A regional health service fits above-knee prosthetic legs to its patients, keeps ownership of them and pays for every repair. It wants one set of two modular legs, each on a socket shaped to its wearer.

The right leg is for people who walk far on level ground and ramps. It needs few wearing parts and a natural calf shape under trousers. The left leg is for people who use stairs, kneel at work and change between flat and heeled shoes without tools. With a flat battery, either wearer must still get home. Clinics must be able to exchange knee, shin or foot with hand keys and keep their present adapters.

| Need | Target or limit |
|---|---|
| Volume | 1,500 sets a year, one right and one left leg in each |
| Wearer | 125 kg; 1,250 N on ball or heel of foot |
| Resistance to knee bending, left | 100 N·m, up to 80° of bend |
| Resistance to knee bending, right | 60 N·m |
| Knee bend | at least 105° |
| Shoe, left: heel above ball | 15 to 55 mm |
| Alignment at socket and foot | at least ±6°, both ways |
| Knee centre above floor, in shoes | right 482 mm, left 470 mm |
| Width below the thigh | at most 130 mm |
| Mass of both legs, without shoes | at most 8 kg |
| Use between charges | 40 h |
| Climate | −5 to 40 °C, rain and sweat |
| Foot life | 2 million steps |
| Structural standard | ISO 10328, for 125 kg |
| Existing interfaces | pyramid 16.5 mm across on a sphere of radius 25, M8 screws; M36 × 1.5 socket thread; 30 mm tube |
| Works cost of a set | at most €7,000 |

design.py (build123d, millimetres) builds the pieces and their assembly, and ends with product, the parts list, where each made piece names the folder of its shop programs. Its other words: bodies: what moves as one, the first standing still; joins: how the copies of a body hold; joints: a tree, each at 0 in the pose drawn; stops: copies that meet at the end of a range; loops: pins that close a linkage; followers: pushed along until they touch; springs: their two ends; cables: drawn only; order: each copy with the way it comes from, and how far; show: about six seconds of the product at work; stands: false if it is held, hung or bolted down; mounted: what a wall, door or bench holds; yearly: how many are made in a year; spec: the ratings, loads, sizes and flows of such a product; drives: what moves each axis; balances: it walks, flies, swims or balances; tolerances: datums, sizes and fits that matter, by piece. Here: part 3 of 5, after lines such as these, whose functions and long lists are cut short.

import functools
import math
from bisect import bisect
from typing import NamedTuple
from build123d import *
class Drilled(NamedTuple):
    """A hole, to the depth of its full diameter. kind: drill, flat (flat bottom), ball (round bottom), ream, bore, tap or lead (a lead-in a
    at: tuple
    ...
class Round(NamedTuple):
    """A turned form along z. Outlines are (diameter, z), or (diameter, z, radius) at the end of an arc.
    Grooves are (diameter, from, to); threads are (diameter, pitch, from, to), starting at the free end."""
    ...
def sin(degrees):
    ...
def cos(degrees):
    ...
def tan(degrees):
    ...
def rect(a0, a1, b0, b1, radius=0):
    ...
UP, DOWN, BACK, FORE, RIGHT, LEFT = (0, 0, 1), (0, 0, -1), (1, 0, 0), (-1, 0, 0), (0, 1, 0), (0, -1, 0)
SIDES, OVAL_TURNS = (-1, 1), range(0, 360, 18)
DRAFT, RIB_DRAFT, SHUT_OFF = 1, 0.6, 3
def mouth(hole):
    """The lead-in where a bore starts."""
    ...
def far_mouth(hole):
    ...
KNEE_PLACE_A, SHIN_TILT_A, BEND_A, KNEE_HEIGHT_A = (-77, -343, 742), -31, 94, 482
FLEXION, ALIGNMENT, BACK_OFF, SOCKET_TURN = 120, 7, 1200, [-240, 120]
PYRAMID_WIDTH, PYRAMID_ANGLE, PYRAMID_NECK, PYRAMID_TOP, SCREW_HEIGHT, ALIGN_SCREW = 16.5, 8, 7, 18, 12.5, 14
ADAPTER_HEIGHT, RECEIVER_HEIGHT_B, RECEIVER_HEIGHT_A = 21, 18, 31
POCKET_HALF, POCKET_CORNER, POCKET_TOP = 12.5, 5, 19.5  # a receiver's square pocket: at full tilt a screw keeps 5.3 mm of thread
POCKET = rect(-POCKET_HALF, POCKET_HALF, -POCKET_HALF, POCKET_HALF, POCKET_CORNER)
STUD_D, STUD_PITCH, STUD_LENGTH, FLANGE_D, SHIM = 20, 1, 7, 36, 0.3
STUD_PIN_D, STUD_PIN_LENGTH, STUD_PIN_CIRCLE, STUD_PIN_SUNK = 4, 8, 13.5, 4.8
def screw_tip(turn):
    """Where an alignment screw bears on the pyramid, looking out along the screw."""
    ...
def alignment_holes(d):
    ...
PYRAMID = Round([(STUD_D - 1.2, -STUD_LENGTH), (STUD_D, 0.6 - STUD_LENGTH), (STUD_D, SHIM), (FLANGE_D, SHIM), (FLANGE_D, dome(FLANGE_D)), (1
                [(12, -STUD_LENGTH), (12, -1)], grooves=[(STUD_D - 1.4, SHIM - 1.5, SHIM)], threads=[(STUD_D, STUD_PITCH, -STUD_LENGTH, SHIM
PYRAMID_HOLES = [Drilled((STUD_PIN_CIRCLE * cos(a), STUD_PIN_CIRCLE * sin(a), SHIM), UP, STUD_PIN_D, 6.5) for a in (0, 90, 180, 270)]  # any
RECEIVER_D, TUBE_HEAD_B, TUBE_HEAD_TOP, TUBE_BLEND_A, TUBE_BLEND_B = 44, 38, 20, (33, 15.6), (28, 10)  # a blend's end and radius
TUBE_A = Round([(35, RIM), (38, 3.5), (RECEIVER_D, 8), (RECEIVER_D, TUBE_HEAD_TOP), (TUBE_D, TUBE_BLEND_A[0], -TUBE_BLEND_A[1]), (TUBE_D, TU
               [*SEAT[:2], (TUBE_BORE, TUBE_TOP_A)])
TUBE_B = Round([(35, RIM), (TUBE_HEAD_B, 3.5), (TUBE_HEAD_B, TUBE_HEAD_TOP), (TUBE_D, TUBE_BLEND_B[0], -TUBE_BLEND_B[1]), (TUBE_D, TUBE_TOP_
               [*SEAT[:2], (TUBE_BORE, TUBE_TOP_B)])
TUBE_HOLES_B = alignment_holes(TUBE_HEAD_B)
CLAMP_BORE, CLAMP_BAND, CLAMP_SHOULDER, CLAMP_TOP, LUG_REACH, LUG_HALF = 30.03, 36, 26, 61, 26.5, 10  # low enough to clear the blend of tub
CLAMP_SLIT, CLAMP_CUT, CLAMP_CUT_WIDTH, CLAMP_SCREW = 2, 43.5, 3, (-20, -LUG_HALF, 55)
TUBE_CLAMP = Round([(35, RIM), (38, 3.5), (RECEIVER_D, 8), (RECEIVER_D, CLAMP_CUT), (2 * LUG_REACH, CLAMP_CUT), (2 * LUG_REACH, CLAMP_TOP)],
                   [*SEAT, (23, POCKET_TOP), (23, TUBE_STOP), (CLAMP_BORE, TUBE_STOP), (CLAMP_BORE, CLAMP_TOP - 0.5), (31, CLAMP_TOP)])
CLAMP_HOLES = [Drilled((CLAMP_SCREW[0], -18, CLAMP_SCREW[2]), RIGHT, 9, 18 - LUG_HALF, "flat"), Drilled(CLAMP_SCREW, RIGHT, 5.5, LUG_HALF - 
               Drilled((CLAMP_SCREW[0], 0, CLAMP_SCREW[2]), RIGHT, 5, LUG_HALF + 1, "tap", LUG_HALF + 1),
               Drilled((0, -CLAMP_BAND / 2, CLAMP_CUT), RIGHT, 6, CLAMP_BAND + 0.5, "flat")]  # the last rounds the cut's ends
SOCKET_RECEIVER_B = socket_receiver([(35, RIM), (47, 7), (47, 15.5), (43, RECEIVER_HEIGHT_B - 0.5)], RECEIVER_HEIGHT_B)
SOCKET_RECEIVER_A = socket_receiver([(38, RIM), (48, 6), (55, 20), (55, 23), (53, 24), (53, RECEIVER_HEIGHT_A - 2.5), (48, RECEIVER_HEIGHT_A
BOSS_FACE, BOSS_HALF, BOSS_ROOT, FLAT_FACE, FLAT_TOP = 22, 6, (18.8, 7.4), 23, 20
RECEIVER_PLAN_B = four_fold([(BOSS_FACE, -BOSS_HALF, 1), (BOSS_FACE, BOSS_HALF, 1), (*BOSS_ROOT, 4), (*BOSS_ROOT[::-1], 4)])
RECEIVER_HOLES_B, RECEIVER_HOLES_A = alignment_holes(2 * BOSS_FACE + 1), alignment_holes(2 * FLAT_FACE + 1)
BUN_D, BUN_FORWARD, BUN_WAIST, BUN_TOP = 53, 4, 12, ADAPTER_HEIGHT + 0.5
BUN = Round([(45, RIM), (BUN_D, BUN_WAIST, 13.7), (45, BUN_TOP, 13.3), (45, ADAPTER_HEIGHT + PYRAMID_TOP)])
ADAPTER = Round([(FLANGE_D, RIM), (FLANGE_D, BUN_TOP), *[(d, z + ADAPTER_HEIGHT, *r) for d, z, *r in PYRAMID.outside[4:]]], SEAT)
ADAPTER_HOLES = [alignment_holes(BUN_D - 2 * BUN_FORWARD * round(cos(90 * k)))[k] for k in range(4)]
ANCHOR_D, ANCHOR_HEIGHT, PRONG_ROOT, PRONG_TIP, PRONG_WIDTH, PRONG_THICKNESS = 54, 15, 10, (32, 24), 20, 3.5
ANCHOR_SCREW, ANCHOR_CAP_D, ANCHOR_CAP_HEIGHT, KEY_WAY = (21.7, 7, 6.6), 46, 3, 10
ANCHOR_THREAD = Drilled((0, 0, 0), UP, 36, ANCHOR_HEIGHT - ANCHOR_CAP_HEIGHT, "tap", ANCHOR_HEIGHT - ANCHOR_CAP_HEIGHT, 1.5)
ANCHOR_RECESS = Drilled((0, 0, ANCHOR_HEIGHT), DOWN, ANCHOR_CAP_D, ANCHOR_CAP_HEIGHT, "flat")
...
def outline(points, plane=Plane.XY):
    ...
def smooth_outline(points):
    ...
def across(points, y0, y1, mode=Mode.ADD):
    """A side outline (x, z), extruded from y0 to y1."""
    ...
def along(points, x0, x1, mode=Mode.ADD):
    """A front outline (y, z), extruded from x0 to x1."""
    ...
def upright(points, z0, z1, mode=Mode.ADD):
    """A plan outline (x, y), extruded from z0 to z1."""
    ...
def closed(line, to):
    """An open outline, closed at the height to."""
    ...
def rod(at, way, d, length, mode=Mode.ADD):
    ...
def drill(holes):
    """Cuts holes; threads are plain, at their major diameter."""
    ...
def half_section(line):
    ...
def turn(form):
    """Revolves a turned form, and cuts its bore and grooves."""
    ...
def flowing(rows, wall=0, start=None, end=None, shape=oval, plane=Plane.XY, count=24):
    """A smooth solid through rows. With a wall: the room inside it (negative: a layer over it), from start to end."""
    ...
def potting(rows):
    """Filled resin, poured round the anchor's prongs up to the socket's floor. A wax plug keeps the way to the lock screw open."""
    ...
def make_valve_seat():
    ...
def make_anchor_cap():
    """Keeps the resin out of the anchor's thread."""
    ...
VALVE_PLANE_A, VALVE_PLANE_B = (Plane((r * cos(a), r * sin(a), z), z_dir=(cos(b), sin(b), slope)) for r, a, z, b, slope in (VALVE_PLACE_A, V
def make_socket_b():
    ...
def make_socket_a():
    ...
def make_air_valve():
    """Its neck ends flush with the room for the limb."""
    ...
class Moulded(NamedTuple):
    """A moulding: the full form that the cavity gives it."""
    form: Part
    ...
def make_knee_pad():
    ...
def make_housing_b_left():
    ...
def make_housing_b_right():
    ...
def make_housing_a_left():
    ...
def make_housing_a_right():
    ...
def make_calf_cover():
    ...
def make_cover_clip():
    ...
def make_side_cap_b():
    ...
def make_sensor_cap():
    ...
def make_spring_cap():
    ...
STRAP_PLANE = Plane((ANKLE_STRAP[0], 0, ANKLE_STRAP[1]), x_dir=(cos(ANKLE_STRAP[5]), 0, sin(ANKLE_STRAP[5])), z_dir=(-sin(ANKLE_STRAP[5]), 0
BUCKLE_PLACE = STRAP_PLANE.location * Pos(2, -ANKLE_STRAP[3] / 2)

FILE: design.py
def make_sandal():
    _, _, length, width, height, _ = ANKLE_STRAP
    start, end = FOOT_ROWS_B[0][0], FOOT_ROWS_B[-1][0]
    with BuildPart() as upper:
        add(flowing(FOOT_ROWS_B, -2.8, start, end + 3, plane=Plane.YZ))
        add(flowing(FOOT_ROWS_B, 0.15, start - 1, end - 0.15, plane=Plane.YZ), mode=Mode.SUBTRACT)
        across(closed([(x, z - 3, *r) for x, z, *r in FOOTBED_B], -40), -60, 60, Mode.SUBTRACT)
    with BuildPart() as part:
        extrude(smooth_outline(SANDAL_PLAN), 90, dir=UP)
        across(closed([(x + SANDAL_SOLE * (z > SANDAL_SOLE) / 2, z - SANDAL_SOLE, *r) for x, z, *r in FOOTBED_B], -40), -60, 60, Mode.SUBTRACT)
        upright(HEEL_PLAN, 0, 80)
        across(closed(FOOTBED_B, 120), -60, 60, Mode.SUBTRACT)
        for piece in (TOE_STRAP, COUNTER):
            with BuildPart(mode=Mode.PRIVATE) as strap:
                across(piece, -60, 60)
                add(upper.part, mode=Mode.INTERSECT)
            add(strap.part)
        across(HEEL_TAB, -6, 6)
        with BuildSketch(STRAP_PLANE):
            SlotOverall(length, width)
            SlotOverall(length - 4, width - 4, mode=Mode.SUBTRACT)
        extrude(amount=height / 2, both=True)
        with BuildSketch(Plane(BUCKLE_PLACE)):  # the strap's end, looped round the buckle's bar
            with Locations(((BUCKLE[0] - BUCKLE[2]) / 2, -BUCKLE[2] / 2)):
                RectangleRounded(BUCKLE[2] + 2.4, BUCKLE[2] + 2.4, 1)
                Rectangle(BUCKLE[2], BUCKLE[2], mode=Mode.SUBTRACT)
        extrude(amount=BUCKLE[1] / 2 - BUCKLE[2], both=True)
    return part.part


def make_buckle():
    length, height, bar = BUCKLE
    with BuildPart() as part:
        with BuildSketch(Plane.XZ):
            RectangleRounded(length, height, 1.5)
            Rectangle(length - 2 * bar, height - 2 * bar, mode=Mode.SUBTRACT)
            with Locations((-length / 4, 0)):
                Rectangle(length / 2 - 1, 2)
        extrude(amount=bar)
    return part.part


def make_trainer():
    length, width, slant = LACE
    with BuildPart() as groove:
        across(MIDSOLE_GROOVE, -70, 70)
        extrude(smooth_outline([(x - (x > 50), y - math.copysign(1, y) * bool(y)) for x, y in TRAINER_PLAN]), 50, dir=UP, mode=Mode.SUBTRACT)
    with BuildPart() as sole:
        extrude(smooth_outline(TRAINER_PLAN), 50, dir=UP)
        across(TRAINER_SOLE, -70, 70, Mode.INTERSECT)
        add(groove.part, mode=Mode.SUBTRACT)
    with BuildPart() as part:
        add(flowing(TRAINER_ROWS, plane=Plane.YZ))
        across(closed([(-230, 20), (100, 20)], -40), -70, 70, Mode.SUBTRACT)
        add(sole.part)
        layer = flowing(TRAINER_ROWS, -1, TRAINER_ROWS[0][0] - 1, TRAINER_ROWS[-1][0] + 1, plane=Plane.YZ)
        for panel in TRAINER_PANELS:
            with BuildPart(mode=Mode.PRIVATE) as patch:
                across(panel, -70, 70)
                add(layer, mode=Mode.INTERSECT)
            add(patch.part)
        for k, (x, z) in enumerate(LACES):
            for side in SIDES if k else (0,):
                with Locations(Pos(x, 0, z - 5 + side * 0.4) * Rot(0, -38, 0) * Rot(0, 0, side * slant)):
                    Box(width, length, 12)
        across(COLLAR, -70, 70, Mode.SUBTRACT)
        for side in SIDES:
            with BuildSketch(Plane(Pos(BOW_PLACE[0], 0, BOW_PLACE[1]) * Rot(0, -38, 0) * Rot(0, 0, side * BOW_SPREAD) * Rot(0, -12, 0))):
                with Locations((-BOW_LOOP[0] / 2, 0)):
                    SlotOverall(*BOW_LOOP[:2])
                    SlotOverall(*(size - 2 * BOW_LOOP[2] for size in BOW_LOOP[:2]), mode=Mode.SUBTRACT)
            extrude(amount=-3)
        with BuildPart(mode=Mode.SUBTRACT):
            for x, y in TOE_VENTS:
                rod((x, y, 45), UP, VENT_D, 25)
            for x, z in SIDE_VENTS:
                rod((x, -60, z), RIGHT, VENT_D, 120)
            add(flowing(TRAINER_ROWS, 1, TRAINER_ROWS[1][0], TRAINER_ROWS[8][0], plane=Plane.YZ), mode=Mode.SUBTRACT)
        for x, z in SPARE_EYELETS:
            rod((x, -60, z), RIGHT, EYELET_D, 120, Mode.SUBTRACT)
        with BuildPart(mode=Mode.PRIVATE) as room:
            add(flowing([(-199, -37, 2, 21, 43, 3), (-184, -42, 23, 18, 47, 3.2), *FOOT_ROWS_A[2:]], 0.15, -199, FOOT_ROWS_A[-1][0], plane=Plane.YZ))
            across(closed(FOOTBED_A, -40), -70, 70, Mode.SUBTRACT)
        add(room.part, mode=Mode.SUBTRACT)
    return part.part


# ---------------------------------------------------------------- Adapters and tubes

def turned(form, holes=()):
    with BuildPart() as part:
        turn(form)
        drill(holes)
    return part.part


def cut_flanks(z):
    """The four flanks of a pyramid whose flange sits at z."""
    neck = PYRAMID_WIDTH / 2 - (PYRAMID_TOP - PYRAMID_NECK) * tan(PYRAMID_ANGLE)
    for side in SIDES:
        flank = [(side * neck, z + PYRAMID_NECK), (side * 15, z + PYRAMID_NECK), (side * 15, z + PYRAMID_TOP), (side * PYRAMID_WIDTH / 2, z + PYRAMID_TOP)]
        across(flank, -15, 15, Mode.SUBTRACT)
        along(flank, -15, 15, Mode.SUBTRACT)


def make_pyramid():
    with BuildPart() as part:
        turn(PYRAMID)
        drill(PYRAMID_HOLES)
        cut_flanks(0)
    return part.part


def make_timing_shim():
    """Ground in a set from 0.2 to 0.44, in steps of 0.02; one of the middle is drawn."""
    with BuildPart() as part:
        add(disc(FLANGE_D, SHIM, STUD_D + 0.3))
        drill([hole._replace(way=DOWN, d=STUD_PIN_D + 0.6) for hole in PYRAMID_HOLES])
    return part.part


def receiver(form, holes):
    with BuildPart() as part:
        turn(form)
        upright(POCKET, 0, POCKET_TOP, Mode.SUBTRACT)
        drill(holes)
    return part.part


def faceted_receiver():
    with BuildPart() as part:
        add(receiver(SOCKET_RECEIVER_B, []))
        upright(RECEIVER_PLAN_B, 0, 2 * RECEIVER_HEIGHT_B, Mode.INTERSECT)
    return part.part


def flatted_receiver():
    with BuildPart() as part:
        add(receiver(SOCKET_RECEIVER_A, []))
        with BuildSketch():
            with PolarLocations(FLAT_FACE + 5, 4):
                Rectangle(10, 2 * FLAT_FACE)
        extrude(amount=FLAT_TOP, mode=Mode.SUBTRACT)
    return part.part


def drilled(blank, holes):
    with BuildPart() as part:
        add(blank)
        drill(holes)
    return part.part


def make_socket_receiver_b():
    return drilled(faceted_receiver(), RECEIVER_HOLES_B)


def make_socket_receiver_a():
    return drilled(flatted_receiver(), RECEIVER_HOLES_A)


def make_adapter_b():
    with BuildPart() as part:
        add(turned(BUN).moved(Pos(-BUN_FORWARD, 0)))
        split(bisect_by=Plane.XY.offset(BUN_TOP), keep=Keep.BOTTOM)
        turn(ADAPTER)
        upright(POCKET, 0, POCKET_TOP, Mode.SUBTRACT)
        cut_flanks(ADAPTER_HEIGHT)
        drill(ADAPTER_HOLES)
    return part.part


def clamp_blank():
    with BuildSketch() as band:
        Circle(CLAMP_BAND / 2)
        add(outline(rect(-LUG_REACH - 1, 0, -LUG_HALF, LUG_HALF)))
        Circle(LUG_REACH, mode=Mode.INTERSECT)
    with BuildSketch(Plane.XY.offset(CLAMP_SHOULDER)) as beside:
        Circle(LUG_REACH + 1)
        add(eased(band.sketch, FRAME_CORNER), mode=Mode.SUBTRACT)
    with BuildPart() as part:
        add(receiver(TUBE_CLAMP, []))
        extrude(beside.sketch, CLAMP_TOP, dir=UP, mode=Mode.SUBTRACT)
    return part.part


def make_tube_clamp():
    with BuildPart() as part:
        add(clamp_blank())
        drill(alignment_holes(RECEIVER_D) + CLAMP_HOLES)
        along(rect(-LUG_REACH, LUG_REACH, CLAMP_CUT - CLAMP_CUT_WIDTH / 2, CLAMP_CUT + CLAMP_CUT_WIDTH / 2), -30, 0, Mode.SUBTRACT)
        along(rect(-CLAMP_SLIT / 2, CLAMP_SLIT / 2, CLAMP_CUT, CLAMP_TOP), -30, 0, Mode.SUBTRACT)
    return part.part


def make_tube_a():
    return receiver(TUBE_A, alignment_holes(RECEIVER_D))


def make_tube_b():
    """Stocked in lengths."""
    return receiver(TUBE_B, TUBE_HOLES_B)


def eased(sketch, radius):
    """Rounds the inside corners of a sketch, for the cutter."""
    face = sketch.faces()[0]
    hollow = [v for v in face.outer_wire().vertices() if sum(face.is_inside(Vector(v) + (0.2 * cos(a), 0.2 * sin(a))) for a in range(3, 360, 10)) > 19]
    return face.fillet_2d(radius, hollow)


def anchor_cone():
    """All that the anchor fills as it turns."""
    return turned(Round([(ANCHOR_SPIGOT, 0), (ANCHOR_SPIGOT, SOCKET_WALL), (ANCHOR_D, SOCKET_WALL), (ANCHOR_D, PRONG_ROOT), (2 * PRONG_TIP[0], PRONG_TIP[1])]))


def anchor_form():
    with BuildPart() as part:
        with BuildSketch(Plane.XY.offset(ANCHOR_HEIGHT)):
            with PolarLocations(PRONG_TIP[0], 3, start_angle=60):
                Rectangle(PRONG_TIP[0], PRONG_WIDTH)
        extrude(amount=PRONG_TIP[1] - ANCHOR_HEIGHT)
        revolve(half_section([(ANCHOR_D - PRONG_THICKNESS, ANCHOR_HEIGHT), (2 * (PRONG_TIP[0] - PRONG_THICKNESS), PRONG_TIP[1])]), Axis.Z, mode=Mode.SUBTRACT)
        rod((0, 0, 0), UP, 2 * PRONG_TIP[0], ANCHOR_HEIGHT)
        add(anchor_cone(), mode=Mode.INTERSECT)
    return part.part


def make_anchor():
    with BuildPart() as part:
        add(anchor_form())
        drill([ANCHOR_THREAD, ANCHOR_RECESS, *ANCHOR_LOCK])
        along(rect(-CLAMP_SLIT / 2, CLAMP_SLIT / 2, 0, ANCHOR_HEIGHT), 0, PRONG_TIP[0], Mode.SUBTRACT)
    return part.part


# ---------------------------------------------------------------- Knee frames

def hollow_frame(inner, bottom, bridge, bumper_x, windows, holes):
    """Takes out the room between the cheeks, the bumper's pocket, the windows and the holes."""
    length, width = BUMPER_POCKET
    upright(rect(bumper_x - width / 2, bumper_x + width / 2, -length / 2, length / 2, width / 2), bridge - BUMPER_SUNK, bridge, Mode.SUBTRACT)
    along(rect(-inner, inner, bottom + BASE_THICKNESS, 60, FRAME_CORNER), WEB_BACK, 60, Mode.SUBTRACT)
    along(rect(-inner, inner, bottom + BASE_THICKNESS, WEB_END, FRAME_CORNER), -60, 0, Mode.SUBTRACT)
    for window in windows:
        across(window, -40, 40, Mode.SUBTRACT)
    drill([hole for group in holes.values() for hole in group])


def make_frame_b():
    with BuildPart() as part:
        across(FRAME_SIDE_B, -OUTER_B, OUTER_B)
        rod((0, -BOSS_B, 0), RIGHT, 2 * BOSS_RADIUS_B, 2 * BOSS_B)
        hollow_frame(INNER_B, BOTTOM_B, BRIDGE_TOP_B, BUMPER_X_B, FRAME_WINDOWS_B, FRAME_HOLES_B)
    return part.part


def side_view(sketch, half):
    extrude(sketch.moved(Plane.XZ.location), half, both=True)


def make_frame_a():
    with BuildSketch() as side:
        add(outline(FRAME_SIDE_A))
        Circle(BOSS_RADIUS_A)
    with BuildSketch(Plane.XZ) as slot:
        SlotArc(Edge.make_circle(SWEEP_RADIUS, start_angle=SWEEP_ENDS[0], end_angle=SWEEP_ENDS[1]), SWEEP_SLOT)
    width, depth = LEAD_GROOVE
    with BuildPart() as part:
        side_view(eased(side.sketch, FRAME_CORNER), OUTER_A)
        rod((0, -BOSS_A, 0), RIGHT, 2 * BOSS_RADIUS_A, 2 * BOSS_A)
        for hand in SIDES:
            rod((0, hand * OUTER_A, 0), (0, hand, 0), 2 * CAP_RECESS, 5, Mode.SUBTRACT)
            for rail in FRAME_RAILS_A:
                across(rail, *sorted((hand * OUTER_A, hand * BOSS_A)))
        drill([LOCK_NOTCH])
        across(rect(-width / 2, width / 2, LEAD_GROOVE_END, 0), OUTER_A, 40, Mode.SUBTRACT)
        extrude(slot.sketch, 40, both=True, mode=Mode.SUBTRACT)
        across(rect(-width / 2, width / 2, LEAD_GROOVE_END - width / 2, width / 2, width / 2), -40, depth - OUTER_A, Mode.SUBTRACT)
        along(rect(-INNER_A, INNER_A, BRIDGE_END_A, 60, FRAME_CORNER), BRIDGE_BACK_A, 0, Mode.SUBTRACT)
        along(rect(-INNER_A, INNER_A, BRIDGE_TOP_A, 60), -60, 0, Mode.SUBTRACT)
        upright(rect(LAND_BACK_A, 0, -INNER_A, INNER_A, FRAME_CORNER), BRIDGE_TOP_A - LAND_STEP, BRIDGE_TOP_A, Mode.SUBTRACT)
        along(rect(-INNER_A, INNER_A, BOTTOM_A, BOARD_ROOM_TOP, FRAME_CORNER), -60, WEB_FRONT, Mode.SUBTRACT)
        hollow_frame(INNER_A, BOTTOM_A, BRIDGE_TOP_A, BUMPER_X_A, FRAME_WINDOWS_A, FRAME_HOLES_A)
    return part.part


def disc(d, height, bore=0):
    with BuildPart() as part:
        with BuildSketch():
            Circle(d / 2)
            if bore:
                Circle(bore / 2, mode=Mode.SUBTRACT)
        extrude(amount=height)
    return part.part


def make_bumper():
    length, width = (size - 2 * BUMPER_ROOM for size in BUMPER_POCKET)
    with BuildPart() as part:
        with BuildSketch():
            SlotOverall(length, width, rotation=90)
            with GridLocations(width, length / 2, 2, 2):
                Circle(BUMPER_NIB)
            with GridLocations(0, length, 1, 2):
                Circle(BUMPER_NIB)
        extrude(amount=BUMPER_HEIGHT)
    return part.part


# ---------------------------------------------------------------- Knee B: head and damper

def make_head():
    with BuildPart() as part:
        across(HEAD_SIDE, -HEAD_HALF, HEAD_HALF)
        upright(rect(HEAD_SLOT_FRONT, 50, -HEAD_SLOT_HALF, HEAD_SLOT_HALF, HEAD_SLOT_HALF), -30, HEAD_SLOT_TOP, Mode.SUBTRACT)
        drill([*HEAD_BORES, *HEAD_MOUTHS[1], *HEAD_MOUTHS[-1], *HEAD_SEAT, *HEAD_HOLES])
    return part.part


def make_knee_shaft():
    with BuildPart() as part:
        turn(SHAFT)
        across(rect(SHAFT_FLAT, 10, HEAD_SCREW_SIDE - SHAFT_FLAT_WIDTH / 2, HEAD_SCREW_SIDE + SHAFT_FLAT_WIDTH / 2), -10, 10, Mode.SUBTRACT)
    return part.part


def make_bladder_cage():
    return turned(CAGE, CAGE_HOLES)


def make_valve_block():
    with BuildPart() as part:
        upright(BLOCK_PLAN, -20, BLOCK_TOP)
        across(BLOCK_SIDE, -30, 30, Mode.INTERSECT)
        drill([*BLOCK_TOP_HOLES, *BLOCK_SIDE_HOLES, far_mouth(BLOCK_PIVOT), *BLOCK_GALLERIES])
    return part.part


def make_valve_sleeve():
    with BuildPart() as part:
        add(turned(SLEEVE, VALVE_PORT))
        for side in SIDES:
            across(rect(-8, 8, BLOCK_TOP, SLEEVE_TOP), *sorted((side * SLEEVE_FLAT, side * 8)), Mode.SUBTRACT)
    return part.part


def meter_floor(port):
    """The floor of the groove that runs on from the port at this angle, and the centre of its round start."""
    floor = Edge.make_three_point_arc(*[(r * cos(port - a), r * sin(port - a)) for a, r in METER_FLOOR])
    return floor, floor @ 0 + Vector(UP).cross(floor % 0) * METER_RUN_IN / 2

def make_valve_core():
    with BuildPart() as part:
        add(turned(VALVE_CORE, VALVE_PORT))
        for port in (90, 270):
            floor, start = meter_floor(port)
            with BuildSketch(Plane.XY.offset(GALLERY)):
                add(Face(Wire([floor, *Wire.make_polygon([floor @ 1, (floor @ 0.5) * 2, start, floor @ 0], close=False).edges()])))
                with Locations(start):
                    Circle(METER_RUN_IN / 2)
            extrude(amount=METER_WIDTH / 2, both=True, mode=Mode.SUBTRACT)
        across(rect(STEM_FLAT, 3, STEM_FLAT_START, BRACKET_ROOF), -3, 3, Mode.SUBTRACT)
    return part.part


def make_coupler():
    return turned(COUPLER, COUPLER_HOLES)


def make_motor_bracket():
    with BuildPart() as part:
        upright(BRACKET_PLAN, BLOCK_TOP, BRACKET_TOP)
        along(rect(-BRACKET_TUNNEL, BRACKET_TUNNEL, BLOCK_TOP, BRACKET_ROOF), 0, 40, Mode.SUBTRACT)
        drill(BRACKET_HOLES)
    return part.part


def make_liner():
    return turned(LINER, LINER_PORTS)


def make_cylinder():
    return turned(CYLINDER)


def make_gland():
    return turned(GLAND, GLAND_HOLES)


def make_piston():
    return turned(PISTON, [RELIEF_HOLE])


def cut_ring(d, width, bore):
    """A ring that opens to pass over its piston; its cut is drawn as a slit"""
    with BuildPart() as part:
        add(disc(d, width, bore))
        along(rect(-0.1, 0.1, 0, width), 0, d, Mode.SUBTRACT)
    return part.part


def make_glide_ring():
    return cut_ring(*GLIDE_RING)


def make_backup_ring():
    return cut_ring(*BACKUP_RING)


def make_piston_rod():
    return turned(PISTON_ROD)


def make_rod_eye():
    with BuildSketch() as side:
        add(outline(rect(-EYE_NECK, EYE_NECK, EYE_BOTTOM, DAMPER_LENGTH)))
        with Locations((0, DAMPER_LENGTH)):
            Circle(EYE_RADIUS)
    with BuildPart() as part:
        side_view(eased(side.sketch, FRAME_CORNER), EYE_HALF)
        drill([EYE_BORE, mouth(EYE_BORE), EYE_THREAD])
    return part.part


RETURN_LENGTH = PISTON_SEAT - PUSHED_IN - LINER_FLOOR


def make_return_spring():
    return disc(RETURN_SPRING["outer"], RETURN_LENGTH, RETURN_SPRING["outer"] - 2 * RETURN_SPRING["wire"])


# ---------------------------------------------------------------- Knee A: brake

def on_tail(z):
    """The place on the yoke that meets the back of the frame's cheek at this height."""
    return CHEEK_BACK_A * cos(FLEXION) - z * sin(FLEXION), z * cos(FLEXION) + CHEEK_BACK_A * sin(FLEXION)


def yoke_form():
    return flowing(YOKE_ROWS, count=28)


def cap_plan(play):
    return rect(-70, NOSE_BACK, play - YOKE_GAP, YOKE_GAP - play, NOSE_CORNER)


def drum_blank():
    crown = [(YOKE_TIP[0], HEAD_TOP_A), (26, HEAD_TOP_A, 12), (*on_tail(YOKE_TAIL), 1), on_tail(0)]
    with BuildSketch() as arm:
        add(outline([(0, YOKE_ROOT[1]), YOKE_ROOT, (*YOKE_TIP, 3), *crown]))
        Circle(BOSS_RADIUS_A + YOKE_PLAY, mode=Mode.SUBTRACT)
        fillet(min((v for v in arm.vertices() if v.X > 0), key=lambda v: v.Y), FRAME_CORNER)
    with BuildSketch() as flank:
        Circle(DRUM_RADIUS)
        add(outline([(0, YOKE_ROOT[1]), YOKE_ROOT, (*YOKE_TIP, 3), *crown]))
        add(outline(rect(-DRUM_RADIUS, 0, 0, YOKE_ROOT[1])))
    with BuildSketch() as middle:
        Circle(DRUM_RADIUS)
        add(outline([(0, 0), (-DRUM_RADIUS, 0), (-DRUM_RADIUS, NOSE_FACE, NOSE_FILLET), (NOSE_FRONT, NOSE_FACE, 1), (NOSE_FRONT, NOSE_TOP, 3), (0, NOSE_TOP)]))
    with BuildPart() as part:
        side_view(eased(flank.sketch, FRAME_CORNER), DRUM_HALF)
        side_view(arm.sketch, OUTER_A)
        side_view(middle.sketch, (NOSE_HALF + YOKE_GAP) / 2)
        upright(cap_plan(0), NOSE_TOP, HEAD_TOP_A, Mode.SUBTRACT)
        beside_nose = [(-70, YOKE_GAP), (-DRUM_RADIUS - 0.1, YOKE_GAP), (-DRUM_RADIUS - 0.1, NOSE_HALF), (NOSE_FRONT - 0.1, NOSE_HALF)]
        upright([(x, side * y, NOSE_CORNER) for side in SIDES for x, y in beside_nose[::side]], 0, NOSE_TOP, Mode.SUBTRACT)
        rod((0, -DRUM_HALF, 0), RIGHT, DRUM_BORE, 2 * DRUM_HALF, Mode.SUBTRACT)
    return part.part


def make_drum():
    with BuildPart() as beside:
        upright(rect(-60, 60, -40, 40), YOKE_ROOT[1] - 1, HEAD_TOP_A)
        add(yoke_form(), mode=Mode.SUBTRACT)
    with BuildPart() as part:
        add(drum_blank())
        add(beside.part, mode=Mode.SUBTRACT)
        drill([*DRUM_LUGS, *DRUM_BORES, *DRUM_SEAT, *DRUM_PORTS, *LEVER_HOLES])
    return part.part


def make_knee_cap():
    with BuildPart() as part:
        add(flowing(KNEE_CAP_ROWS, count=14))
        upright(cap_plan(BOND_LINE), 0, HEAD_TOP_A, Mode.INTERSECT)
    return part.part


def lever_blank():
    flank = Vector(sin(LEVER_TAPER), cos(LEVER_TAPER))
    a, b = flank * LEVER_HUB, flank * LEVER_TIP + (LEVER_LENGTH, 0)
    with BuildPart() as part:
        with BuildSketch():
            Circle(LEVER_LOBE)
            add(outline([(-LEVER_HUB, 0), (LEVER_HUB, 0), (LEVER_HUB, 2 * LEVER_LOBE), (-2 * LEVER_HUB, 2 * LEVER_LOBE)]), mode=Mode.INTERSECT)
            fillet(vertices().sort_by(Axis.Y)[-2:], 1.5)
            Circle(LEVER_HUB)
            add(outline([(a.X, -a.Y), (b.X, -b.Y), (b.X, b.Y), (a.X, a.Y)]))
            with Locations((LEVER_LENGTH, 0)):
                Circle(LEVER_TIP)
        extrude(amount=LEVER_THICKNESS)
    return part.part


def make_lock_lever():
    return drilled(lever_blank(), [LEVER_BORE])


def make_lever_screw():
    head, height = PIVOT_HEAD
    return screw(5, PIVOT_SHOULDER + PIVOT_THREAD, ((5, -PIVOT_SHOULDER), (PIVOT_D - 0.03, -PIVOT_SHOULDER), (PIVOT_D - 0.03, 0), (head, 0), (head, 0.4 * height), (0.6 * head, height)), 3)


def make_fluid():
    """It fills the blade room; only what lies round the coil is drawn"""
    with BuildPart() as part:
        with BuildSketch():
            Circle(INNER_BLADE[1] / 2 - 0.1)
            Circle(COIL_D / 2, mode=Mode.SUBTRACT)
            with PolarLocations(KEY_CIRCLE, len(KEYS)):
                Circle(KEY_D / 2, mode=Mode.SUBTRACT)
        extrude(amount=STACK_HALF, both=True)
    return part.part


def make_fluid_seal():
    d, width, bore = FLUID_SEAL
    with BuildPart() as part:
        add(disc(d, width, bore))
        add(disc(d - 1, width - 0.8, bore + 1), mode=Mode.SUBTRACT)  # its lips face the fluid
    return part.part


def make_outer_blade():
    with BuildPart() as part:
        with BuildSketch():
            Circle(OUTER_BLADE[0] / 2)
            with PolarLocations(LUG_CIRCLE, len(LUGS)):
                Circle(LUG_D / 2 - 0.15)
            Circle(OUTER_BLADE[1] / 2, mode=Mode.SUBTRACT)
        extrude(amount=BLADE_THICKNESS)
    return part.part


def make_inner_blade():
    with BuildPart() as part:
        with BuildSketch():
            Circle(INNER_BLADE[0] / 2)
            Circle(INNER_BLADE[1] / 2, mode=Mode.SUBTRACT)
            with PolarLocations(KEY_CIRCLE, len(KEYS)):
                Circle(KEY_D / 2 + 0.12, mode=Mode.SUBTRACT)
        extrude(amount=BLADE_THICKNESS)
    return part.part


def make_end_cap():
    return turned(END_CAP, END_CAP_HOLES)


def make_pole_plate():
    return turned(POLE_PLATE, POLE_HOLES)


def make_core():
    width, depth = CORE_GROOVE
    with BuildPart() as part:
        add(turned(CORE, CORE_HOLES))
        across(rect(-width / 2, width / 2, -STACK_HALF - width, CORE_HOLES[0].at[2] + width / 2, width / 2), CORE_D / 2 - depth, CORE_D, Mode.SUBTRACT)
    return part.part


ARM_HOLES = [Drilled((*hole.at[:2], ARM_THICKNESS), DOWN, 2.98, ARM_THICKNESS + 2, "ream") for hole in END_CAP_HOLES]  # two pins keep the magnet on the axis


def sensor_arm_blank():
    with BuildPart() as part:
        with BuildSketch():
            Polygon((0, 0), *[hole.at[:2] for hole in reversed(ARM_HOLES)], align=None)
            offset(amount=ARM_WIDTH / 2)
            Circle(MAGNET_D / 2 + 1)
        extrude(amount=ARM_THICKNESS)
    return part.part


def make_sensor_arm():
    with BuildPart() as part:
        add(sensor_arm_blank())
        drill(ARM_HOLES)
    return part.part


def spiral_line():
    """The strip's middle as (place, way across it): a leg between the arbor's posts, the turns, a span over the drum's first pin and an eye round its second."""
    out = lambda angle: Vector(cos(angle), sin(angle))
    wrap, last = (KEY_D + SPIRAL_STRIP) / 2, SWEEP_START + BEND_A + 360 * (SPIRAL_TURNS - 1)
    hook = 90 + math.degrees(math.asin(wrap / ARBOR))
    knots = [(0, ARBOR + wrap), (last - 360, SWEEP_RADIUS - wrap - SPIRAL_STRIP - SPIRAL_GAP), (last + SWEEP_PINS[1], SWEEP_RADIUS + wrap), (last, SWEEP_RADIUS + wrap)]
    turns = [(a + (b - a) * k / steps, p + (q - p) * k / steps) for (a, p), (b, q), steps in zip(knots, knots[1:], (8 * SPIRAL_TURNS, 8, 2)) for k in range(1, steps + 1)]
    return [((out(0) * ARBOR + out(-hook) * wrap) * -1.3, out(-hook)), *[(out(0) * ARBOR + out(-a) * wrap, out(-a)) for a in (hook, hook / 2, 0)],
            *[(out(a) * r, out(a)) for a, r in turns], *[(out(last) * SWEEP_RADIUS + out(last + a) * wrap, out(last + a)) for a in (120, 240)]]


SPIRAL_ENDS = [spiral_line()[k][0] - (0, 0, SPIRAL_SEAT + SPIRAL_WIDTH / 2) for k in (1, -2)]


def make_torsion_spring():
    faces = [[spot + cross * side * SPIRAL_STRIP / 2 for spot, cross in spiral_line()] for side in SIDES]
    with BuildPart() as part:
        with BuildSketch(Plane.XY.offset(-SPIRAL_SEAT)):
            with BuildLine():
                for face in faces:
                    Line(*face[:2])
                    for k in range(1, len(face) - 1, 2):
                        ThreePointArc(*face[k:k + 3])
                for k in (0, -1):
                    Line(faces[0][k], faces[1][k])
            make_face()
        extrude(amount=SPIRAL_WIDTH, dir=DOWN)
    return part.part


# ---------------------------------------------------------------- Ankle and blades

def ankle_blank():
    with BuildPart() as part:
        add(flowing(ANKLE_ROWS, count=24))
    return part.part


def ankle_keel():
    """The two faces under the ankle, which meet the base at the ends of its range."""
    x, z = ANKLE_PIVOT
    apex = z - PAD_DROP / cos(ANKLE_ROCK)
    return [(x - 50, apex + 50 * tan(ANKLE_ROCK)), (x, apex, PAD_DROP + 12), (x + 50, apex + 50 * tan(ANKLE_ROCK))]


def make_ankle_body():
    with BuildPart() as part:
        add(ankle_blank())
        across(closed(ankle_keel(), -360), -30, 30, Mode.SUBTRACT)
        drill(ANKLE_SHOULDERS + ANKLE_SIDE_HOLES + sum(ANKLE_RECESSES.values(), []) + ANKLE_BORES + ANKLE_TOP_HOLES + ANKLE_GALLERY + ANKLE_FILL + FRONT_PORT + list(ANKLE_MOUTHS.values()))
    return part.part


def make_ankle_base():
    with BuildPart() as part:
        across(BASE_SIDE, -BASE_HALF, BASE_HALF)
        for side in SIDES:
            across(rect(-60, 60, -100, -PAD_DROP - BASE_DECK), *sorted((side * PEDESTAL_HALF, side * 30)), Mode.SUBTRACT)
            shoulder = [(-SHOULDER_RADIUS, -PAD_DROP), (SHOULDER_RADIUS, -PAD_DROP), (SHOULDER_RADIUS, SHOULDER_RADIUS, SHOULDER_RADIUS), (-SHOULDER_RADIUS, SHOULDER_RADIUS, SHOULDER_RADIUS)]
            across(shoulder, *sorted((side * (BUSH_FACE + 0.1), side * BASE_HALF)))
        drill([BASE_BORE, far_mouth(BASE_BORE), *BASE_POCKETS, *BASE_THREADS])
    return part.part


def make_pivot_cap():
    return turned(PIVOT_CAP)


def make_ankle_piston():
    return turned(ANKLE_PISTON)


def make_ankle_bush():
    return turned(ANKLE_BUSH)


SPOOL_DIMPLE, BUTTON_HOLES = [Drilled((0, 0, SPOOL.outside[0][1]), UP, BUTTON_DIMPLE, 0.5)], [Drilled((0, 0, BUTTON.outside[-1][1]), DOWN, BUTTON_DIMPLE, 0.5)]


def make_spool():
    return turned(SPOOL, SPOOL_DIMPLE)


def make_spool_button():
    return turned(BUTTON, BUTTON_HOLES)


def make_spool_sleeve():
    return turned(SPOOL_SLEEVE, SPOOL_SLEEVE_HOLES)


def make_spool_spring():
    return disc(SPOOL_SPRING["outer"], SPOOL_SPRING_LENGTH, SPOOL_SPRING["outer"] - 2 * SPOOL_SPRING["wire"])


def make_piston_shoe():
    return turned(SHOE)


def make_disc_springs():
    """As set, the cones facing each other in turn."""
    rise = DISC_STACK / DISCS - DISC_THICKNESS
    with BuildPart() as part:
        with BuildSketch(Plane.XZ):
            for k in range(DISCS):
                rim, eye = (k * DISC_STACK / DISCS + rise * (k % 2 == parity) for parity in (1, 0))
                Polygon((DISC_BORE / 2, eye), (SHOE_D / 2, rim), (SHOE_D / 2, rim + DISC_THICKNESS), (DISC_BORE / 2, eye + DISC_THICKNESS), align=None)
                if k:
                    with Locations(((DISC_BORE + 0.3 if k % 2 else SHOE_D - 0.3) / 2, k * DISC_STACK / DISCS)):
                        Rectangle(0.3, 0.1)
        revolve(axis=Axis.Z)
    return part.part


def blade_sinks(blade):
    slope = Rot(0, -blade.angle, 0)
    return [Drilled(at(slope, u, y), way(slope, UP), d, blade.thickness, sink=11.2) for u, y, d in blade.holes_after]


def blade_holes(blade):
    """An upper blade's holes, chamfered on the side that a load on the toe stretches."""
    flats = ((Pos(), blade.holes_before), (Rot(0, -blade.angle, 0), blade.holes_after))
    return [Drilled(at(flat, u, y), way(flat, UP), d, blade.thickness, sink=d + 2 * HOLE_CHAMFER) for flat, holes in flats for u, y, d in holes]


def foot_blade(blade):
    t, half, slope = blade.thickness, blade.width / 2, Rot(0, -blade.angle, 0)
    run, (tip, end) = (blade.radius + t) * tan(blade.angle / 2), (half - taper for taper in blade.tapers)
    with BuildSketch() as toe:
        add(outline([(-blade.before, -tip, blade.ends[0]), (-run, -half), (-run, half), (-blade.before, tip, blade.ends[0])]))
        if blade.slit:
            with Locations((-blade.before, 0)):
                SlotOverall(2 * blade.slit, SLIT_WIDTH, mode=Mode.SUBTRACT)
    with BuildPart() as part:
        extrude(toe.sketch, t, dir=UP)
        revolve(outline(rect(-half, half, 0, t), Plane.YZ.offset(-run)), Axis((-run, 0, blade.radius + t), LEFT), blade.angle)
        if blade.parallel:
            extrude(outline(rect(run, run + blade.parallel, -half, half), Plane(slope)), t, dir=way(slope, UP))
        extrude(outline([(run + blade.parallel, -half), (blade.after, -end, blade.ends[1]), (blade.after, end, blade.ends[1]), (run + blade.parallel, half)], Plane(slope)), t, dir=way(slope, UP))
        drill(blade_sinks(blade) if blade.slit else blade_holes(blade))
    return part.part


def make_lower_blade_a():
    return foot_blade(LOWER_A)


def make_upper_blade_a():
    return foot_blade(UPPER_A)


def make_lower_blade_b():
    return foot_blade(LOWER_B)


def make_upper_blade_b():
    return foot_blade(UPPER_B)


def make_foot_adapter():
    with BuildPart() as part:
        across(FOOT_ADAPTER_SIDE, -FOOT_ADAPTER_HALF, FOOT_ADAPTER_HALF)
        drill([*FOOT_ADAPTER_HOLES, *FOOT_ADAPTER_SEAT])
    return part.part


# ---------------------------------------------------------------- Electronics

def board(edge, holes, thickness):
    with BuildPart() as part:
        upright(edge, 0, thickness)
        drill([Drilled((x, y, 0), UP, 2.2, thickness, "flat") for x, y in holes])
    return part.part


MAIN_BOARD = rect(-BOARD_WIDTH / 2, BOARD_WIDTH / 2, -BOARD_LENGTH / 2, BOARD_LENGTH / 2, 2)


def make_main_board():
    return board(MAIN_BOARD, BOARD_HOLES, BOARD_THICKNESS)

def make_angle_board():
    return board(ANGLE_BOARD, ANGLE_HOLES, ANGLE_THICKNESS)


def cradle(inner):
    """A cup over the battery, and under it a bar from cheek to cheek."""
    depth, width, height = BATTERY
    floor, web = BATTERY_TOP - height, Plane.YZ.offset(WEB_BACK)
    round_pack = lambda by: outline(rect(-width / 2 - by, width / 2 + by, floor - by, BATTERY_TOP + by), web)
    with BuildPart() as form:
        extrude(round_pack(CRADLE_PLAY + CRADLE_WALL), depth + 0.1 + CRADLE_WALL, taper=DRAFT)
        extrude(outline(rect(0.1 - inner, inner - 0.1, floor - CRADLE_BAR[1], floor), web), CRADLE_BAR[0], taper=RIB_DRAFT)
    with BuildPart() as room:
        extrude(round_pack(CRADLE_PLAY), depth + 0.1, taper=DRAFT)
        extrude(outline(rect(LEAD_HOLE[0] - 3, LEAD_HOLE[0] + 3, BATTERY_TOP - 2, 0), web), 8, taper=SHUT_OFF)  # for the pack's lead
    return Moulded(form.part, room.part)


def cradle_holes(inner):
    return [Drilled((CRADLE_SCREW[0], side * inner, CRADLE_SCREW[1]), (0, -side, 0), 1.8, 7) for side in SIDES]


def make_cradle_a():
    return cradle(INNER_A).hollowed(cradle_holes(INNER_A))


def make_cradle_b():
    return cradle(INNER_B).hollowed(cradle_holes(INNER_B))


# ---------------------------------------------------------------- Bought parts

@functools.cache
def screw(d, length, head=(), key=0):
    """A screw from its bearing face; head is its outline, key the size of its hexagon socket."""
    top = head[-1][1] if head else 0
    tip = min(0.12 * d, 0.6)
    with BuildPart() as part:
        turn(Round([(d - 2 * tip, -length), (d, tip - length), *(head or [(d, 0)])]))
        with BuildSketch(Plane.XY.offset(top)):
            RegularPolygon(key / 2, 6, major_radius=False)
        extrude(amount=-min(0.7 * key, 0.39 * length))
    return part.part


def set_screw(d, length):
    return screw(d, length, key=d / 2 - 0.1 * (d == 2))


def cap_screw(d, length, head, key):
    return screw(d, length, ((d, 0), (head, 0), (head, 0.9 * d), (head - 0.16 * d, d)), key)


def button_screw(d, length, head, key):
    return screw(d, length, ((d, 0), (head, 0), (head, 0.08 * d), (0.9 * head, 0.22 * d), (0.45 * head, 0.55 * d)), key)


def sunk_screw(d, length, key):
    return screw(d, length, ((d, -0.62 * d), (2.24 * d, 0)), key)


def pan_screw(d, length):
    return screw(d, length, ((d, 0), (d + 2, 0), (d + 2, 0.36 * d), (1.2 * d, 0.8 * d)), 0.6 * d)


@functools.cache
def dowel(d, length):
    return turned(Round([(d - 0.6, 0), (d, 0.3), (d, length - 0.3), (d - 0.6, length)]))


@functools.cache
def o_ring(bore, cord):
    with BuildPart() as part:
        Torus((bore + cord) / 2, cord / 2)
    return part.part


def make_lock_nut():
    with BuildPart() as part:
        with BuildSketch():
            RegularPolygon(4, 6, major_radius=False)
        extrude(amount=4.7)
        turn(Round([(7.5, 4.7), (6.4, 6.2)], [(5, 0), (5, 6.2)]))
    return part.part


def block(size):
    with BuildPart() as part:
        Box(*size, align=(Align.CENTER, Align.CENTER, Align.MIN))
    return part.part


def make_gearmotor():
    return turned(Round([(8, BRACKET_ROOF), (8, BRACKET_TOP), (MOTOR_D, BRACKET_TOP), (MOTOR_D, BRACKET_TOP + MOTOR_LENGTH)], [(3.06, BRACKET_ROOF), (3.06, BRACKET_TOP + 4)],
                        grooves=[(MOTOR_D - 0.4, BRACKET_TOP + 11, BRACKET_TOP + 11.5)]))


def make_gearmotor_shaft():
    with BuildPart() as part:
        turn(Round([(2.6, STEM_TOP + 0.3), (3, STEM_TOP + 0.5), (3, BRACKET_TOP + 4)]))
        across(rect(STEM_FLAT, 3, STEM_FLAT_START, BRACKET_ROOF - 1), -3, 3, Mode.SUBTRACT)
    return part.part


@functools.cache
def plain_bush(bore, seat, length, flange):
    """From the face of its seat inward."""
    head = [(flange, -BUSH_FLANGE), (flange, 0)] if flange else []
    return turned(Round([*head, (seat + 0.03, 0), (seat + 0.03, length - 0.6), (seat - 0.4, length)], [(bore + 0.04, -BUSH_FLANGE), (bore + 0.04, length)]))


def make_grommet():
    return turned(Round([(5.1, WEB_FRONT - WEB_BACK), (5.1, 0), (6.6, 0), (6.6, 0.6)], [(3.6, WEB_FRONT - WEB_BACK), (3.6, 0.6)]))


def make_bladder():
    return turned(Round([(10, 0), (BLADDER_D, 3, 3), (BLADDER_D, BLADDER_LENGTH - 3), (10, BLADDER_LENGTH, 3)],
                        [(10, 1.2), (BLADDER_D - 1.4, 3.5, 2.3), (BLADDER_D - 1.4, BLADDER_LENGTH - 3.5), (10, BLADDER_LENGTH - 1.2, 2.3)]))


# ---------------------------------------------------------------- Assembly

# The seven clamped joints, down leg B and then down leg A: on the adapter (B only), on the knee, under the knee, on the foot. All but the first have a screwed-in pyramid.
PYRAMIDS = [THIGH_B * Pos(0, 0, HEAD_TOP_B + ADAPTER_HEIGHT), THIGH_B * Pos(0, 0, HEAD_TOP_B), LEG_B * Pos(0, 0, BOTTOM_B) * HANGING, LEG_B * Pos(0, 0, ANKLE_TOP),
            THIGH_A * Pos(0, 0, HEAD_TOP_A), LEG_A * Pos(0, 0, BOTTOM_A) * HANGING, GROUND_A * Pos(0, 0, FOOT_TOP_A)]
SOCKET_B, SOCKET_A = PYRAMIDS[0] * Pos(0, 0, RECEIVER_HEIGHT_B), PYRAMIDS[4] * Pos(0, 0, RECEIVER_HEIGHT_A)
ALIGNERS = [pyramid * screw_tip(turn).offset(ALIGN_SCREW).location for pyramid in PYRAMIDS for turn in (0, 90, 180, 270)]
LOCK = Pos(ANCHOR_SCREW) * TO_RIGHT
KNEES = [(LEG_B, OUTER_B, BOTTOM_B, (BUMPER_X_B, BRIDGE_TOP_B), ANGLE_SPACER_B), (LEG_A, OUTER_A, BOTTOM_A, (BUMPER_X_A, BRIDGE_TOP_A), ANGLE_SPACER_A)]
BOARD_PLACE = Plane((WEB_FRONT - BOARD_SPACER, 0, BOARD_MIDDLE), x_dir=LEFT, z_dir=FORE).location
VALVES = [DAMPER * Pos(VALVE_X, side * VALVE_SIDE) for side in SIDES]
SPOOL_AXIS = LEG_B * Pos(SPOOL_PLACE[0], 0, SPOOL_PLACE[1]) * TO_RIGHT
LEVER = THIGH_A * Pos(LEVER_PIVOT[0], -OUTER_A, LEVER_PIVOT[1]) * Rot(90, 0, 0) * Rot(0, 0, -LEVER_DROOP)
ANKLE_PISTONS = [LEG_B * Pos(ANKLE_PIVOT[0] + side * PISTON_ARM, 0, ANKLE_PIVOT[1] + side * PISTON_ARM * tan(ANKLE_SET) - TIP_RADIUS) for side in SIDES]
SHOE_SHIFT = PISTON_ARM / cos(ANKLE_SET) - SHOE_ARM
SHOES = [BASE * Pos(side * (SHOE_ARM + SHOE_SHIFT), 0, -PAD_DROP - SHOE_HEIGHT) for side in SIDES]
BLADE_PLACES = [TO_RIGHT * Pos(0, 0, (k - (BLADES - 1) / 2) * BLADE_PITCH - BLADE_THICKNESS / 2) for k in reversed(range(BLADES))]
SWEEPS = [THIGH_A * Pos(SWEEP_RADIUS * cos(SWEEP_START + a), 0, -SWEEP_RADIUS * sin(SWEEP_START + a)) for a in SWEEP_PINS]
FEET = [(SOLE_B, MOUNT_PLACE_B, BOLTS_B, MOUNT_B), (GROUND_A * SOLE_A, GROUND_A * MOUNT_PLACE_A, BOLTS_A, MOUNT_A)]
STACKS = [LOWER_B.thickness + UPPER_B.thickness, LOWER_A.thickness + UPPER_A.thickness]


def facing(place, spot, direction):
    return place * Plane(spot, z_dir=direction).location


def sensor_place(leg, cheek, spacer):
    return leg * Pos(0, cheek + spacer + ANGLE_THICKNESS, 0) * Rot(90, 0, 0)


if __name__ == "__main__":
    pyramid, anchor, valve_seat, pivot_cap = make_pyramid(), make_anchor(), make_valve_seat(), make_pivot_cap()
    bumper, shoe, ankle_piston, side_cap, cover_clip, grommet = make_bumper(), make_piston_shoe(), make_ankle_piston(), make_side_cap_b(), make_cover_clip(), make_grommet()
    sleeve, valve_core, coupler, gearmotor, gearmotor_shaft = make_valve_sleeve(), make_valve_core(), make_coupler(), make_gearmotor(), make_gearmotor_shaft()
    outer_blade, inner_blade, end_cap, pole_plate = make_outer_blade(), make_inner_blade(), make_end_cap(), make_pole_plate()
    main_board, angle_board, shim, ankle_bush, air_valve, lock_nut = make_main_board(), make_angle_board(), make_timing_shim(), make_ankle_bush(), make_air_valve(), make_lock_nut()
    assembly = Compound(children=[
        SOCKET_B * make_socket_b(),  # Socket B-1
        SOCKET_A * make_socket_a(),  # Socket A-1
        *[place * air_valve for place in (SOCKET_A * VALVE_PLANE_A.location, SOCKET_B * VALVE_PLANE_B.location)],  # Air valve
        *[place * anchor for place in (SOCKET_B, SOCKET_A)],  # Anchor
        *[place * LOCK * cap_screw(5, 16, 8.5, 4) for place in (SOCKET_B, SOCKET_A)],  # Lock screw
        *[place * Pos(0, 0, ANCHOR_THREAD.depth) * make_anchor_cap() for place in (SOCKET_B, SOCKET_A)],  # Anchor cap
        SOCKET_B * potting(SOCKET_ROWS_B),  # Potting B-1
        SOCKET_A * potting(SOCKET_ROWS_A),  # Potting A-1
        SOCKET_B * VALVE_PLANE_B.location * valve_seat,  # Valve seat B-1
        SOCKET_A * VALVE_PLANE_A.location * valve_seat,  # Valve seat A-1
        PYRAMIDS[0] * make_socket_receiver_b(),  # Socket receiver B-1
        PYRAMIDS[4] * make_socket_receiver_a(),  # Socket receiver A-1
        PYRAMIDS[1] * make_adapter_b(),  # Adapter B-1
        *[place * pyramid for place in PYRAMIDS[1:]],  # Pyramid
        *[place * shim for place in PYRAMIDS[1:]],  # Timing shim
        *[place * Pos(0, side * STUD_PIN_CIRCLE, -STUD_PIN_SUNK) * disc(STUD_PIN_D + 0.04, STUD_PIN_LENGTH, 2.4) for place in PYRAMIDS[1:] for side in SIDES],  # Pyramid pin
        *[place * set_screw(8, ALIGN_SCREW) for place in ALIGNERS],  # Alignment screw
        *[place * make_tube_clamp() for place in (PYRAMIDS[5], PYRAMIDS[2])],  # Tube clamp
        *[facing(place, CLAMP_SCREW, LEFT) * cap_screw(5, 20, 8.5, 4) for place in (PYRAMIDS[5], PYRAMIDS[2])],  # Clamp screw
        PYRAMIDS[3] * make_tube_b(),  # Tube B-1
        PYRAMIDS[6] * make_tube_a(),  # Tube A-1

        LEG_B * make_frame_b(),  # Frame B-1
        THIGH_B * make_head(),  # Knee head-1
        THIGH_B * Rot(0, SHAFT_SCREW_ANGLE, 0) * TO_RIGHT * make_knee_shaft(),  # Knee shaft-1
        facing(THIGH_B, SHAFT_SCREW_WAY * (SHAFT_FLAT + 8) + (0, HEAD_SCREW_SIDE, 0), SHAFT_SCREW_WAY) * set_screw(5, 8),  # Shaft screw-1
        *[LEG_B * OUTWARD[side] * Pos(0, 0, INNER_B) * plain_bush(*KNEE_BUSH) for side in SIDES],  # Knee bearing
        THIGH_B * Pos(CRANK_X, -18, CRANK_Z) * TO_RIGHT * dowel(PIN_D, 36),  # Crank pin-1
        LEG_B * Pos(LOWER_PIVOT[0], -OUTER_B, LOWER_PIVOT[1]) * TO_RIGHT * dowel(PIN_D, 2 * OUTER_B),  # Lower pin-1
        LEG_B * Pos(STOP_B[0], -OUTER_B, STOP_B[1]) * TO_RIGHT * dowel(PIN_D, 2 * OUTER_B),  # Stop pin B-1
        facing(THIGH_B, (CRANK_X + PIN_D / 2 + 5, HEAD_SCREW_SIDE, CRANK_Z), BACK) * set_screw(3, 5),  # Pin screw-1
        facing(LEG_B, (LOWER_PIVOT[0] - PIN_D / 2 - 5, 22.5, LOWER_PIVOT[1]), FORE) * set_screw(3, 5),  # Pin screw-2
        *[DAMPER * OUTWARD[side] * Pos(0, 0, BLOCK_HALF) * HANGING * plain_bush(*PIVOT_BUSH) for side in SIDES],  # Pivot bearing
        ROD * Pos(0, EYE_BUSH[2] / 2, DAMPER_LENGTH) * TO_LEFT * plain_bush(*EYE_BUSH),  # Eye bush-1
        DAMPER * make_valve_block(),  # Valve block-1
        *[valve * sleeve for valve in VALVES],  # Valve sleeve
        *[valve * valve_core for valve in VALVES],  # Valve core
        *[valve * Pos(0, 0, CORE_RING) * o_ring(4.2, 1) for valve in VALVES],  # Valve seal
        *[valve * coupler for valve in VALVES],  # Coupler
        *[facing(valve, (STEM_FLAT + 2, 0, z), BACK) * set_screw(2, 2) for valve, z in zip(VALVES, COUPLER_SCREWS)],  # Coupler screw
        *[facing(valve, (STEM_FLAT + 4, 0, z), BACK) * set_screw(2, 4) for valve, z in zip(VALVES, COUPLER_SCREWS[::-1])],  # Homing screw
        *[valve * Pos(0, 0, BRACKET_ROOF - 0.5) * disc(7, 0.5, 3.2) for valve in VALVES],  # Thrust washer
        *[valve * gearmotor for valve in VALVES],  # Gearmotor
        *[valve * gearmotor_shaft for valve in VALVES],  # Gearmotor shaft
        DAMPER * make_motor_bracket(),  # Motor bracket-1
        *[DAMPER * Pos(x, y, BRACKET_TOP) * cap_screw(2.5, 20, 4.5, 2) for x, y in BRACKET_SCREWS],  # Bracket screw
        *[DAMPER * Pos(VALVE_X, side * CHECK_SIDE, CHECK_FLOOR) * disc(5, CHECK_LENGTH, 3) for side in SIDES],  # Check valve
        facing(LEG_B, (FILL_PLACE[0], FILL_VALVE, FILL_PLACE[2]), LEFT) * disc(5, CHECK_LENGTH, 3),  # Check valve-3
        *[DAMPER * Pos(VALVE_X, side * CHECK_SIDE, BLOCK_TOP - 0.3) * set_screw(6, 5) for side in SIDES],  # Gallery plug
        *[facing(DAMPER, (BLOCK_BACK, side * GALLERY_SIDE, GALLERY), BACK) * set_screw(6, 5) for side in SIDES],  # Gallery plug
        facing(LEG_B, FILL_PLACE, RIGHT) * set_screw(6, 5),  # Gallery plug-5
        DAMPER * Pos(BLADDER_PLACE[0], BLOCK_HALF - BLADDER_PLUG - BLADDER_LENGTH, BLADDER_PLACE[1]) * TO_RIGHT * make_bladder(),  # Gas bladder-1
        DAMPER * Pos(BLADDER_PLACE[0], BLOCK_HALF - BLADDER_PLUG - BLADDER_LENGTH, BLADDER_PLACE[1]) * TO_RIGHT * make_bladder_cage(),  # Bladder cage-1
        DAMPER * Pos(BLADDER_PLACE[0], BLOCK_HALF, BLADDER_PLACE[1]) * TO_RIGHT * screw(BLADDER_THREAD, BLADDER_PLUG, key=6),  # Bladder plug-1
        DAMPER * make_liner(),  # Liner-1
        DAMPER * make_cylinder(),  # Cylinder-1
        DAMPER * Pos(0, 0, CYLINDER_RING) * o_ring(32.2, 1),  # Cylinder seal-1
        DAMPER * make_gland(),  # Gland-1
        DAMPER * Pos(0, 0, GLAND_RING) * o_ring(27.7, 1),  # Gland seal-1
        *[DAMPER * Pos(0, 0, z) * o_ring(7.75, 1.5) for z in ROD_RINGS],  # Rod seal
        DAMPER * Pos(0, 0, LINER_FLOOR) * make_return_spring(),  # Return spring-1
        ROD * make_piston(),  # Piston-1
        ROD * Pos(0, 0, PISTON_RING) * o_ring(20.85, 1.8),  # Piston seal-1
        ROD * Pos(0, 0, PISTON_RING - GLIDE_RING[1] / 2) * make_glide_ring(),  # Glide ring-1
        ROD * Pos(RELIEF_HOLE.at) * HANGING * disc(RELIEF_HOLE.d, RELIEF_LENGTH, 2),  # Relief valve-1
        ROD * make_piston_rod(),  # Piston rod-1
        ROD * make_rod_eye(),  # Rod eye-1
        LEG_B * make_cradle_b(),  # Cradle B-1
        LEG_B * make_housing_b_left(),  # Housing B left-1
        LEG_B * make_housing_b_right(),  # Housing B right-1
        LEG_B * make_knee_pad(),  # Knee pad-1
        *[LEG_B * Pos(CAP_PLACE[0], 0, CAP_PLACE[1]) * OUTWARD[side] * side_cap for side in SIDES],  # Side cap
        *[LEG_B * Pos(CAP_PLACE[0], 0, CAP_PLACE[1]) * OUTWARD[side] * Pos(0, 0, CAP_RING) * o_ring(9.3, 1.5) for side in SIDES],  # Cap ring

        LEG_A * make_frame_a(),  # Frame A-1
        THIGH_A * make_drum(),  # Drum-1
        THIGH_A * make_knee_cap(),  # Knee cap-1
        *[THIGH_A * place * outer_blade for place in BLADE_PLACES[0::2]],  # Outer blade
        *[LEG_A * place * inner_blade for place in BLADE_PLACES[1::2]],  # Inner blade
        *[THIGH_A * Rot(0, SWEEP_START + (180 + SWEEP_PINS[1]) * (side < 0), 0) * OUTWARD[side] * end_cap for side in SIDES],  # End cap
        *[LEG_A * OUTWARD[side] * pole_plate for side in SIDES],  # Pole plate
        *[LEG_A * OUTWARD[side] * Pos(0, 0, SEAL_SEAT) * make_fluid_seal() for side in SIDES],  # Fluid seal
        LEG_A * TO_RIGHT * make_fluid(),  # Magnetic fluid-1
        *[facing(THIGH_A, Vector(port.at) + Vector(port.way) * 0.2, -Vector(port.way)) * set_screw(4, 4) for port in DRUM_PORTS],  # Fluid plug
        LEVER * make_lock_lever(),  # Lock lever-1
        LEVER * Pos(0, 0, LEVER_THICKNESS + LEVER_RING / 2) * o_ring(PIVOT_D, 1),  # Lock ring-1
        LEVER * Pos(0, 0, LEVER_THICKNESS + LEVER_RING) * make_lever_screw(),  # Lever screw-1
        facing(THIGH_A, (LEVER_REST[0], REST_SUNK - OUTER_A, LEVER_REST[1]), LEFT) * disc(REST_D + 0.04, REST_LENGTH, 1.2),  # Lever rest-1
        *[LEG_A * OUTWARD[side] * Pos(0, 0, BEARING_SEAT) * disc(28.8, 7, 25) for side in SIDES],  # Drum bearing inner
        *[THIGH_A * OUTWARD[side] * Pos(0, 0, BEARING_SEAT) * disc(37, 7, 29.2) for side in SIDES],  # Drum bearing outer
        LEG_A * TO_RIGHT * make_core(),  # Core-1
        LEG_A * TO_RIGHT * Pos(0, 0, -STACK_HALF) * disc(COIL_D, 2 * STACK_HALF, CORE_D + 0.1),  # Coil-1
        *[LEG_A * TO_RIGHT * Pos(KEY_CIRCLE * cos(a), KEY_CIRCLE * sin(a), -KEY_LENGTH / 2) * dowel(KEY_D, KEY_LENGTH) for a in KEYS],  # Key pin
        *[LEG_A * OUTWARD[side] * Pos(x, y, OUTER_A) * sunk_screw(4, 10, 2.5) for side in SIDES for x, y in POLE_SCREWS],  # Pole screw
        *[LEG_A * OUTWARD[side] * Pos(x, y, POLE_DOWEL_SEAT) * dowel(POLE_DOWEL_D, 12) for side in SIDES for x, y in POLE_DOWELS],  # Pole dowel
        *[LEG_A * TO_LEFT * Pos(side * ARBOR, 0, ARBOR_SEAT) * dowel(KEY_D, 20) for side in SIDES],  # Spring post
        *[place * TO_LEFT * Pos(0, 0, SWEEP_PIN_SEAT - 0.5) * dowel(KEY_D, 22) for place in SWEEPS],  # Spring pin
        *[place * TO_RIGHT * Pos(0, 0, SWEEP_PIN_SEAT) * dowel(KEY_D, 14) for place in SWEEPS],  # Sensor pin
        LEG_A * TO_RIGHT * make_torsion_spring(),  # Torsion spring-1
        THIGH_A * Rot(0, SWEEP_START, 0) * TO_RIGHT * Pos(0, 0, ARM_SEAT) * make_sensor_arm(),  # Sensor arm-1
        LEG_A * TO_LEFT * make_spring_cap(),  # Spring cap-1
        LEG_A * TO_RIGHT * make_sensor_cap(),  # Sensor cap-1
        LEG_A * make_cradle_a(),  # Cradle A-1
        LEG_A * make_housing_a_left(),  # Housing A left-1
        LEG_A * make_housing_a_right(),  # Housing A right-1
        LEG_A * make_calf_cover(),  # Calf cover-1
        *[LEG_A * Pos(0, 0, z - CLIP_HEIGHT / 2) * cover_clip for z in CLIPS],  # Cover clip
        *[facing(LEG_A, (CLIP_SCREW_SEAT, 0, z), BACK) * pan_screw(2.9, 13) for z in CLIPS],  # Clip screw

        *[leg * Pos(x, 0, z - BUMPER_SUNK) * bumper for leg, _, _, (x, z), _ in KNEES],  # Bumper
        *[leg * BOARD_PLACE * main_board for leg, *_ in KNEES],  # Main board
        *[leg * BOARD_PLACE * Pos(x, y, -BOARD_SPACER) * disc(4, BOARD_SPACER, 2.2) for leg, *_ in KNEES for x, y in BOARD_HOLES],  # Board spacer
        *[leg * BOARD_PLACE * Pos(x, y, BOARD_THICKNESS) * pan_screw(2, 5) for leg, *_ in KNEES for x, y in BOARD_HOLES],  # Board screw
        *[sensor_place(leg, cheek, spacer) * angle_board for leg, cheek, _, _, spacer in KNEES],  # Angle board
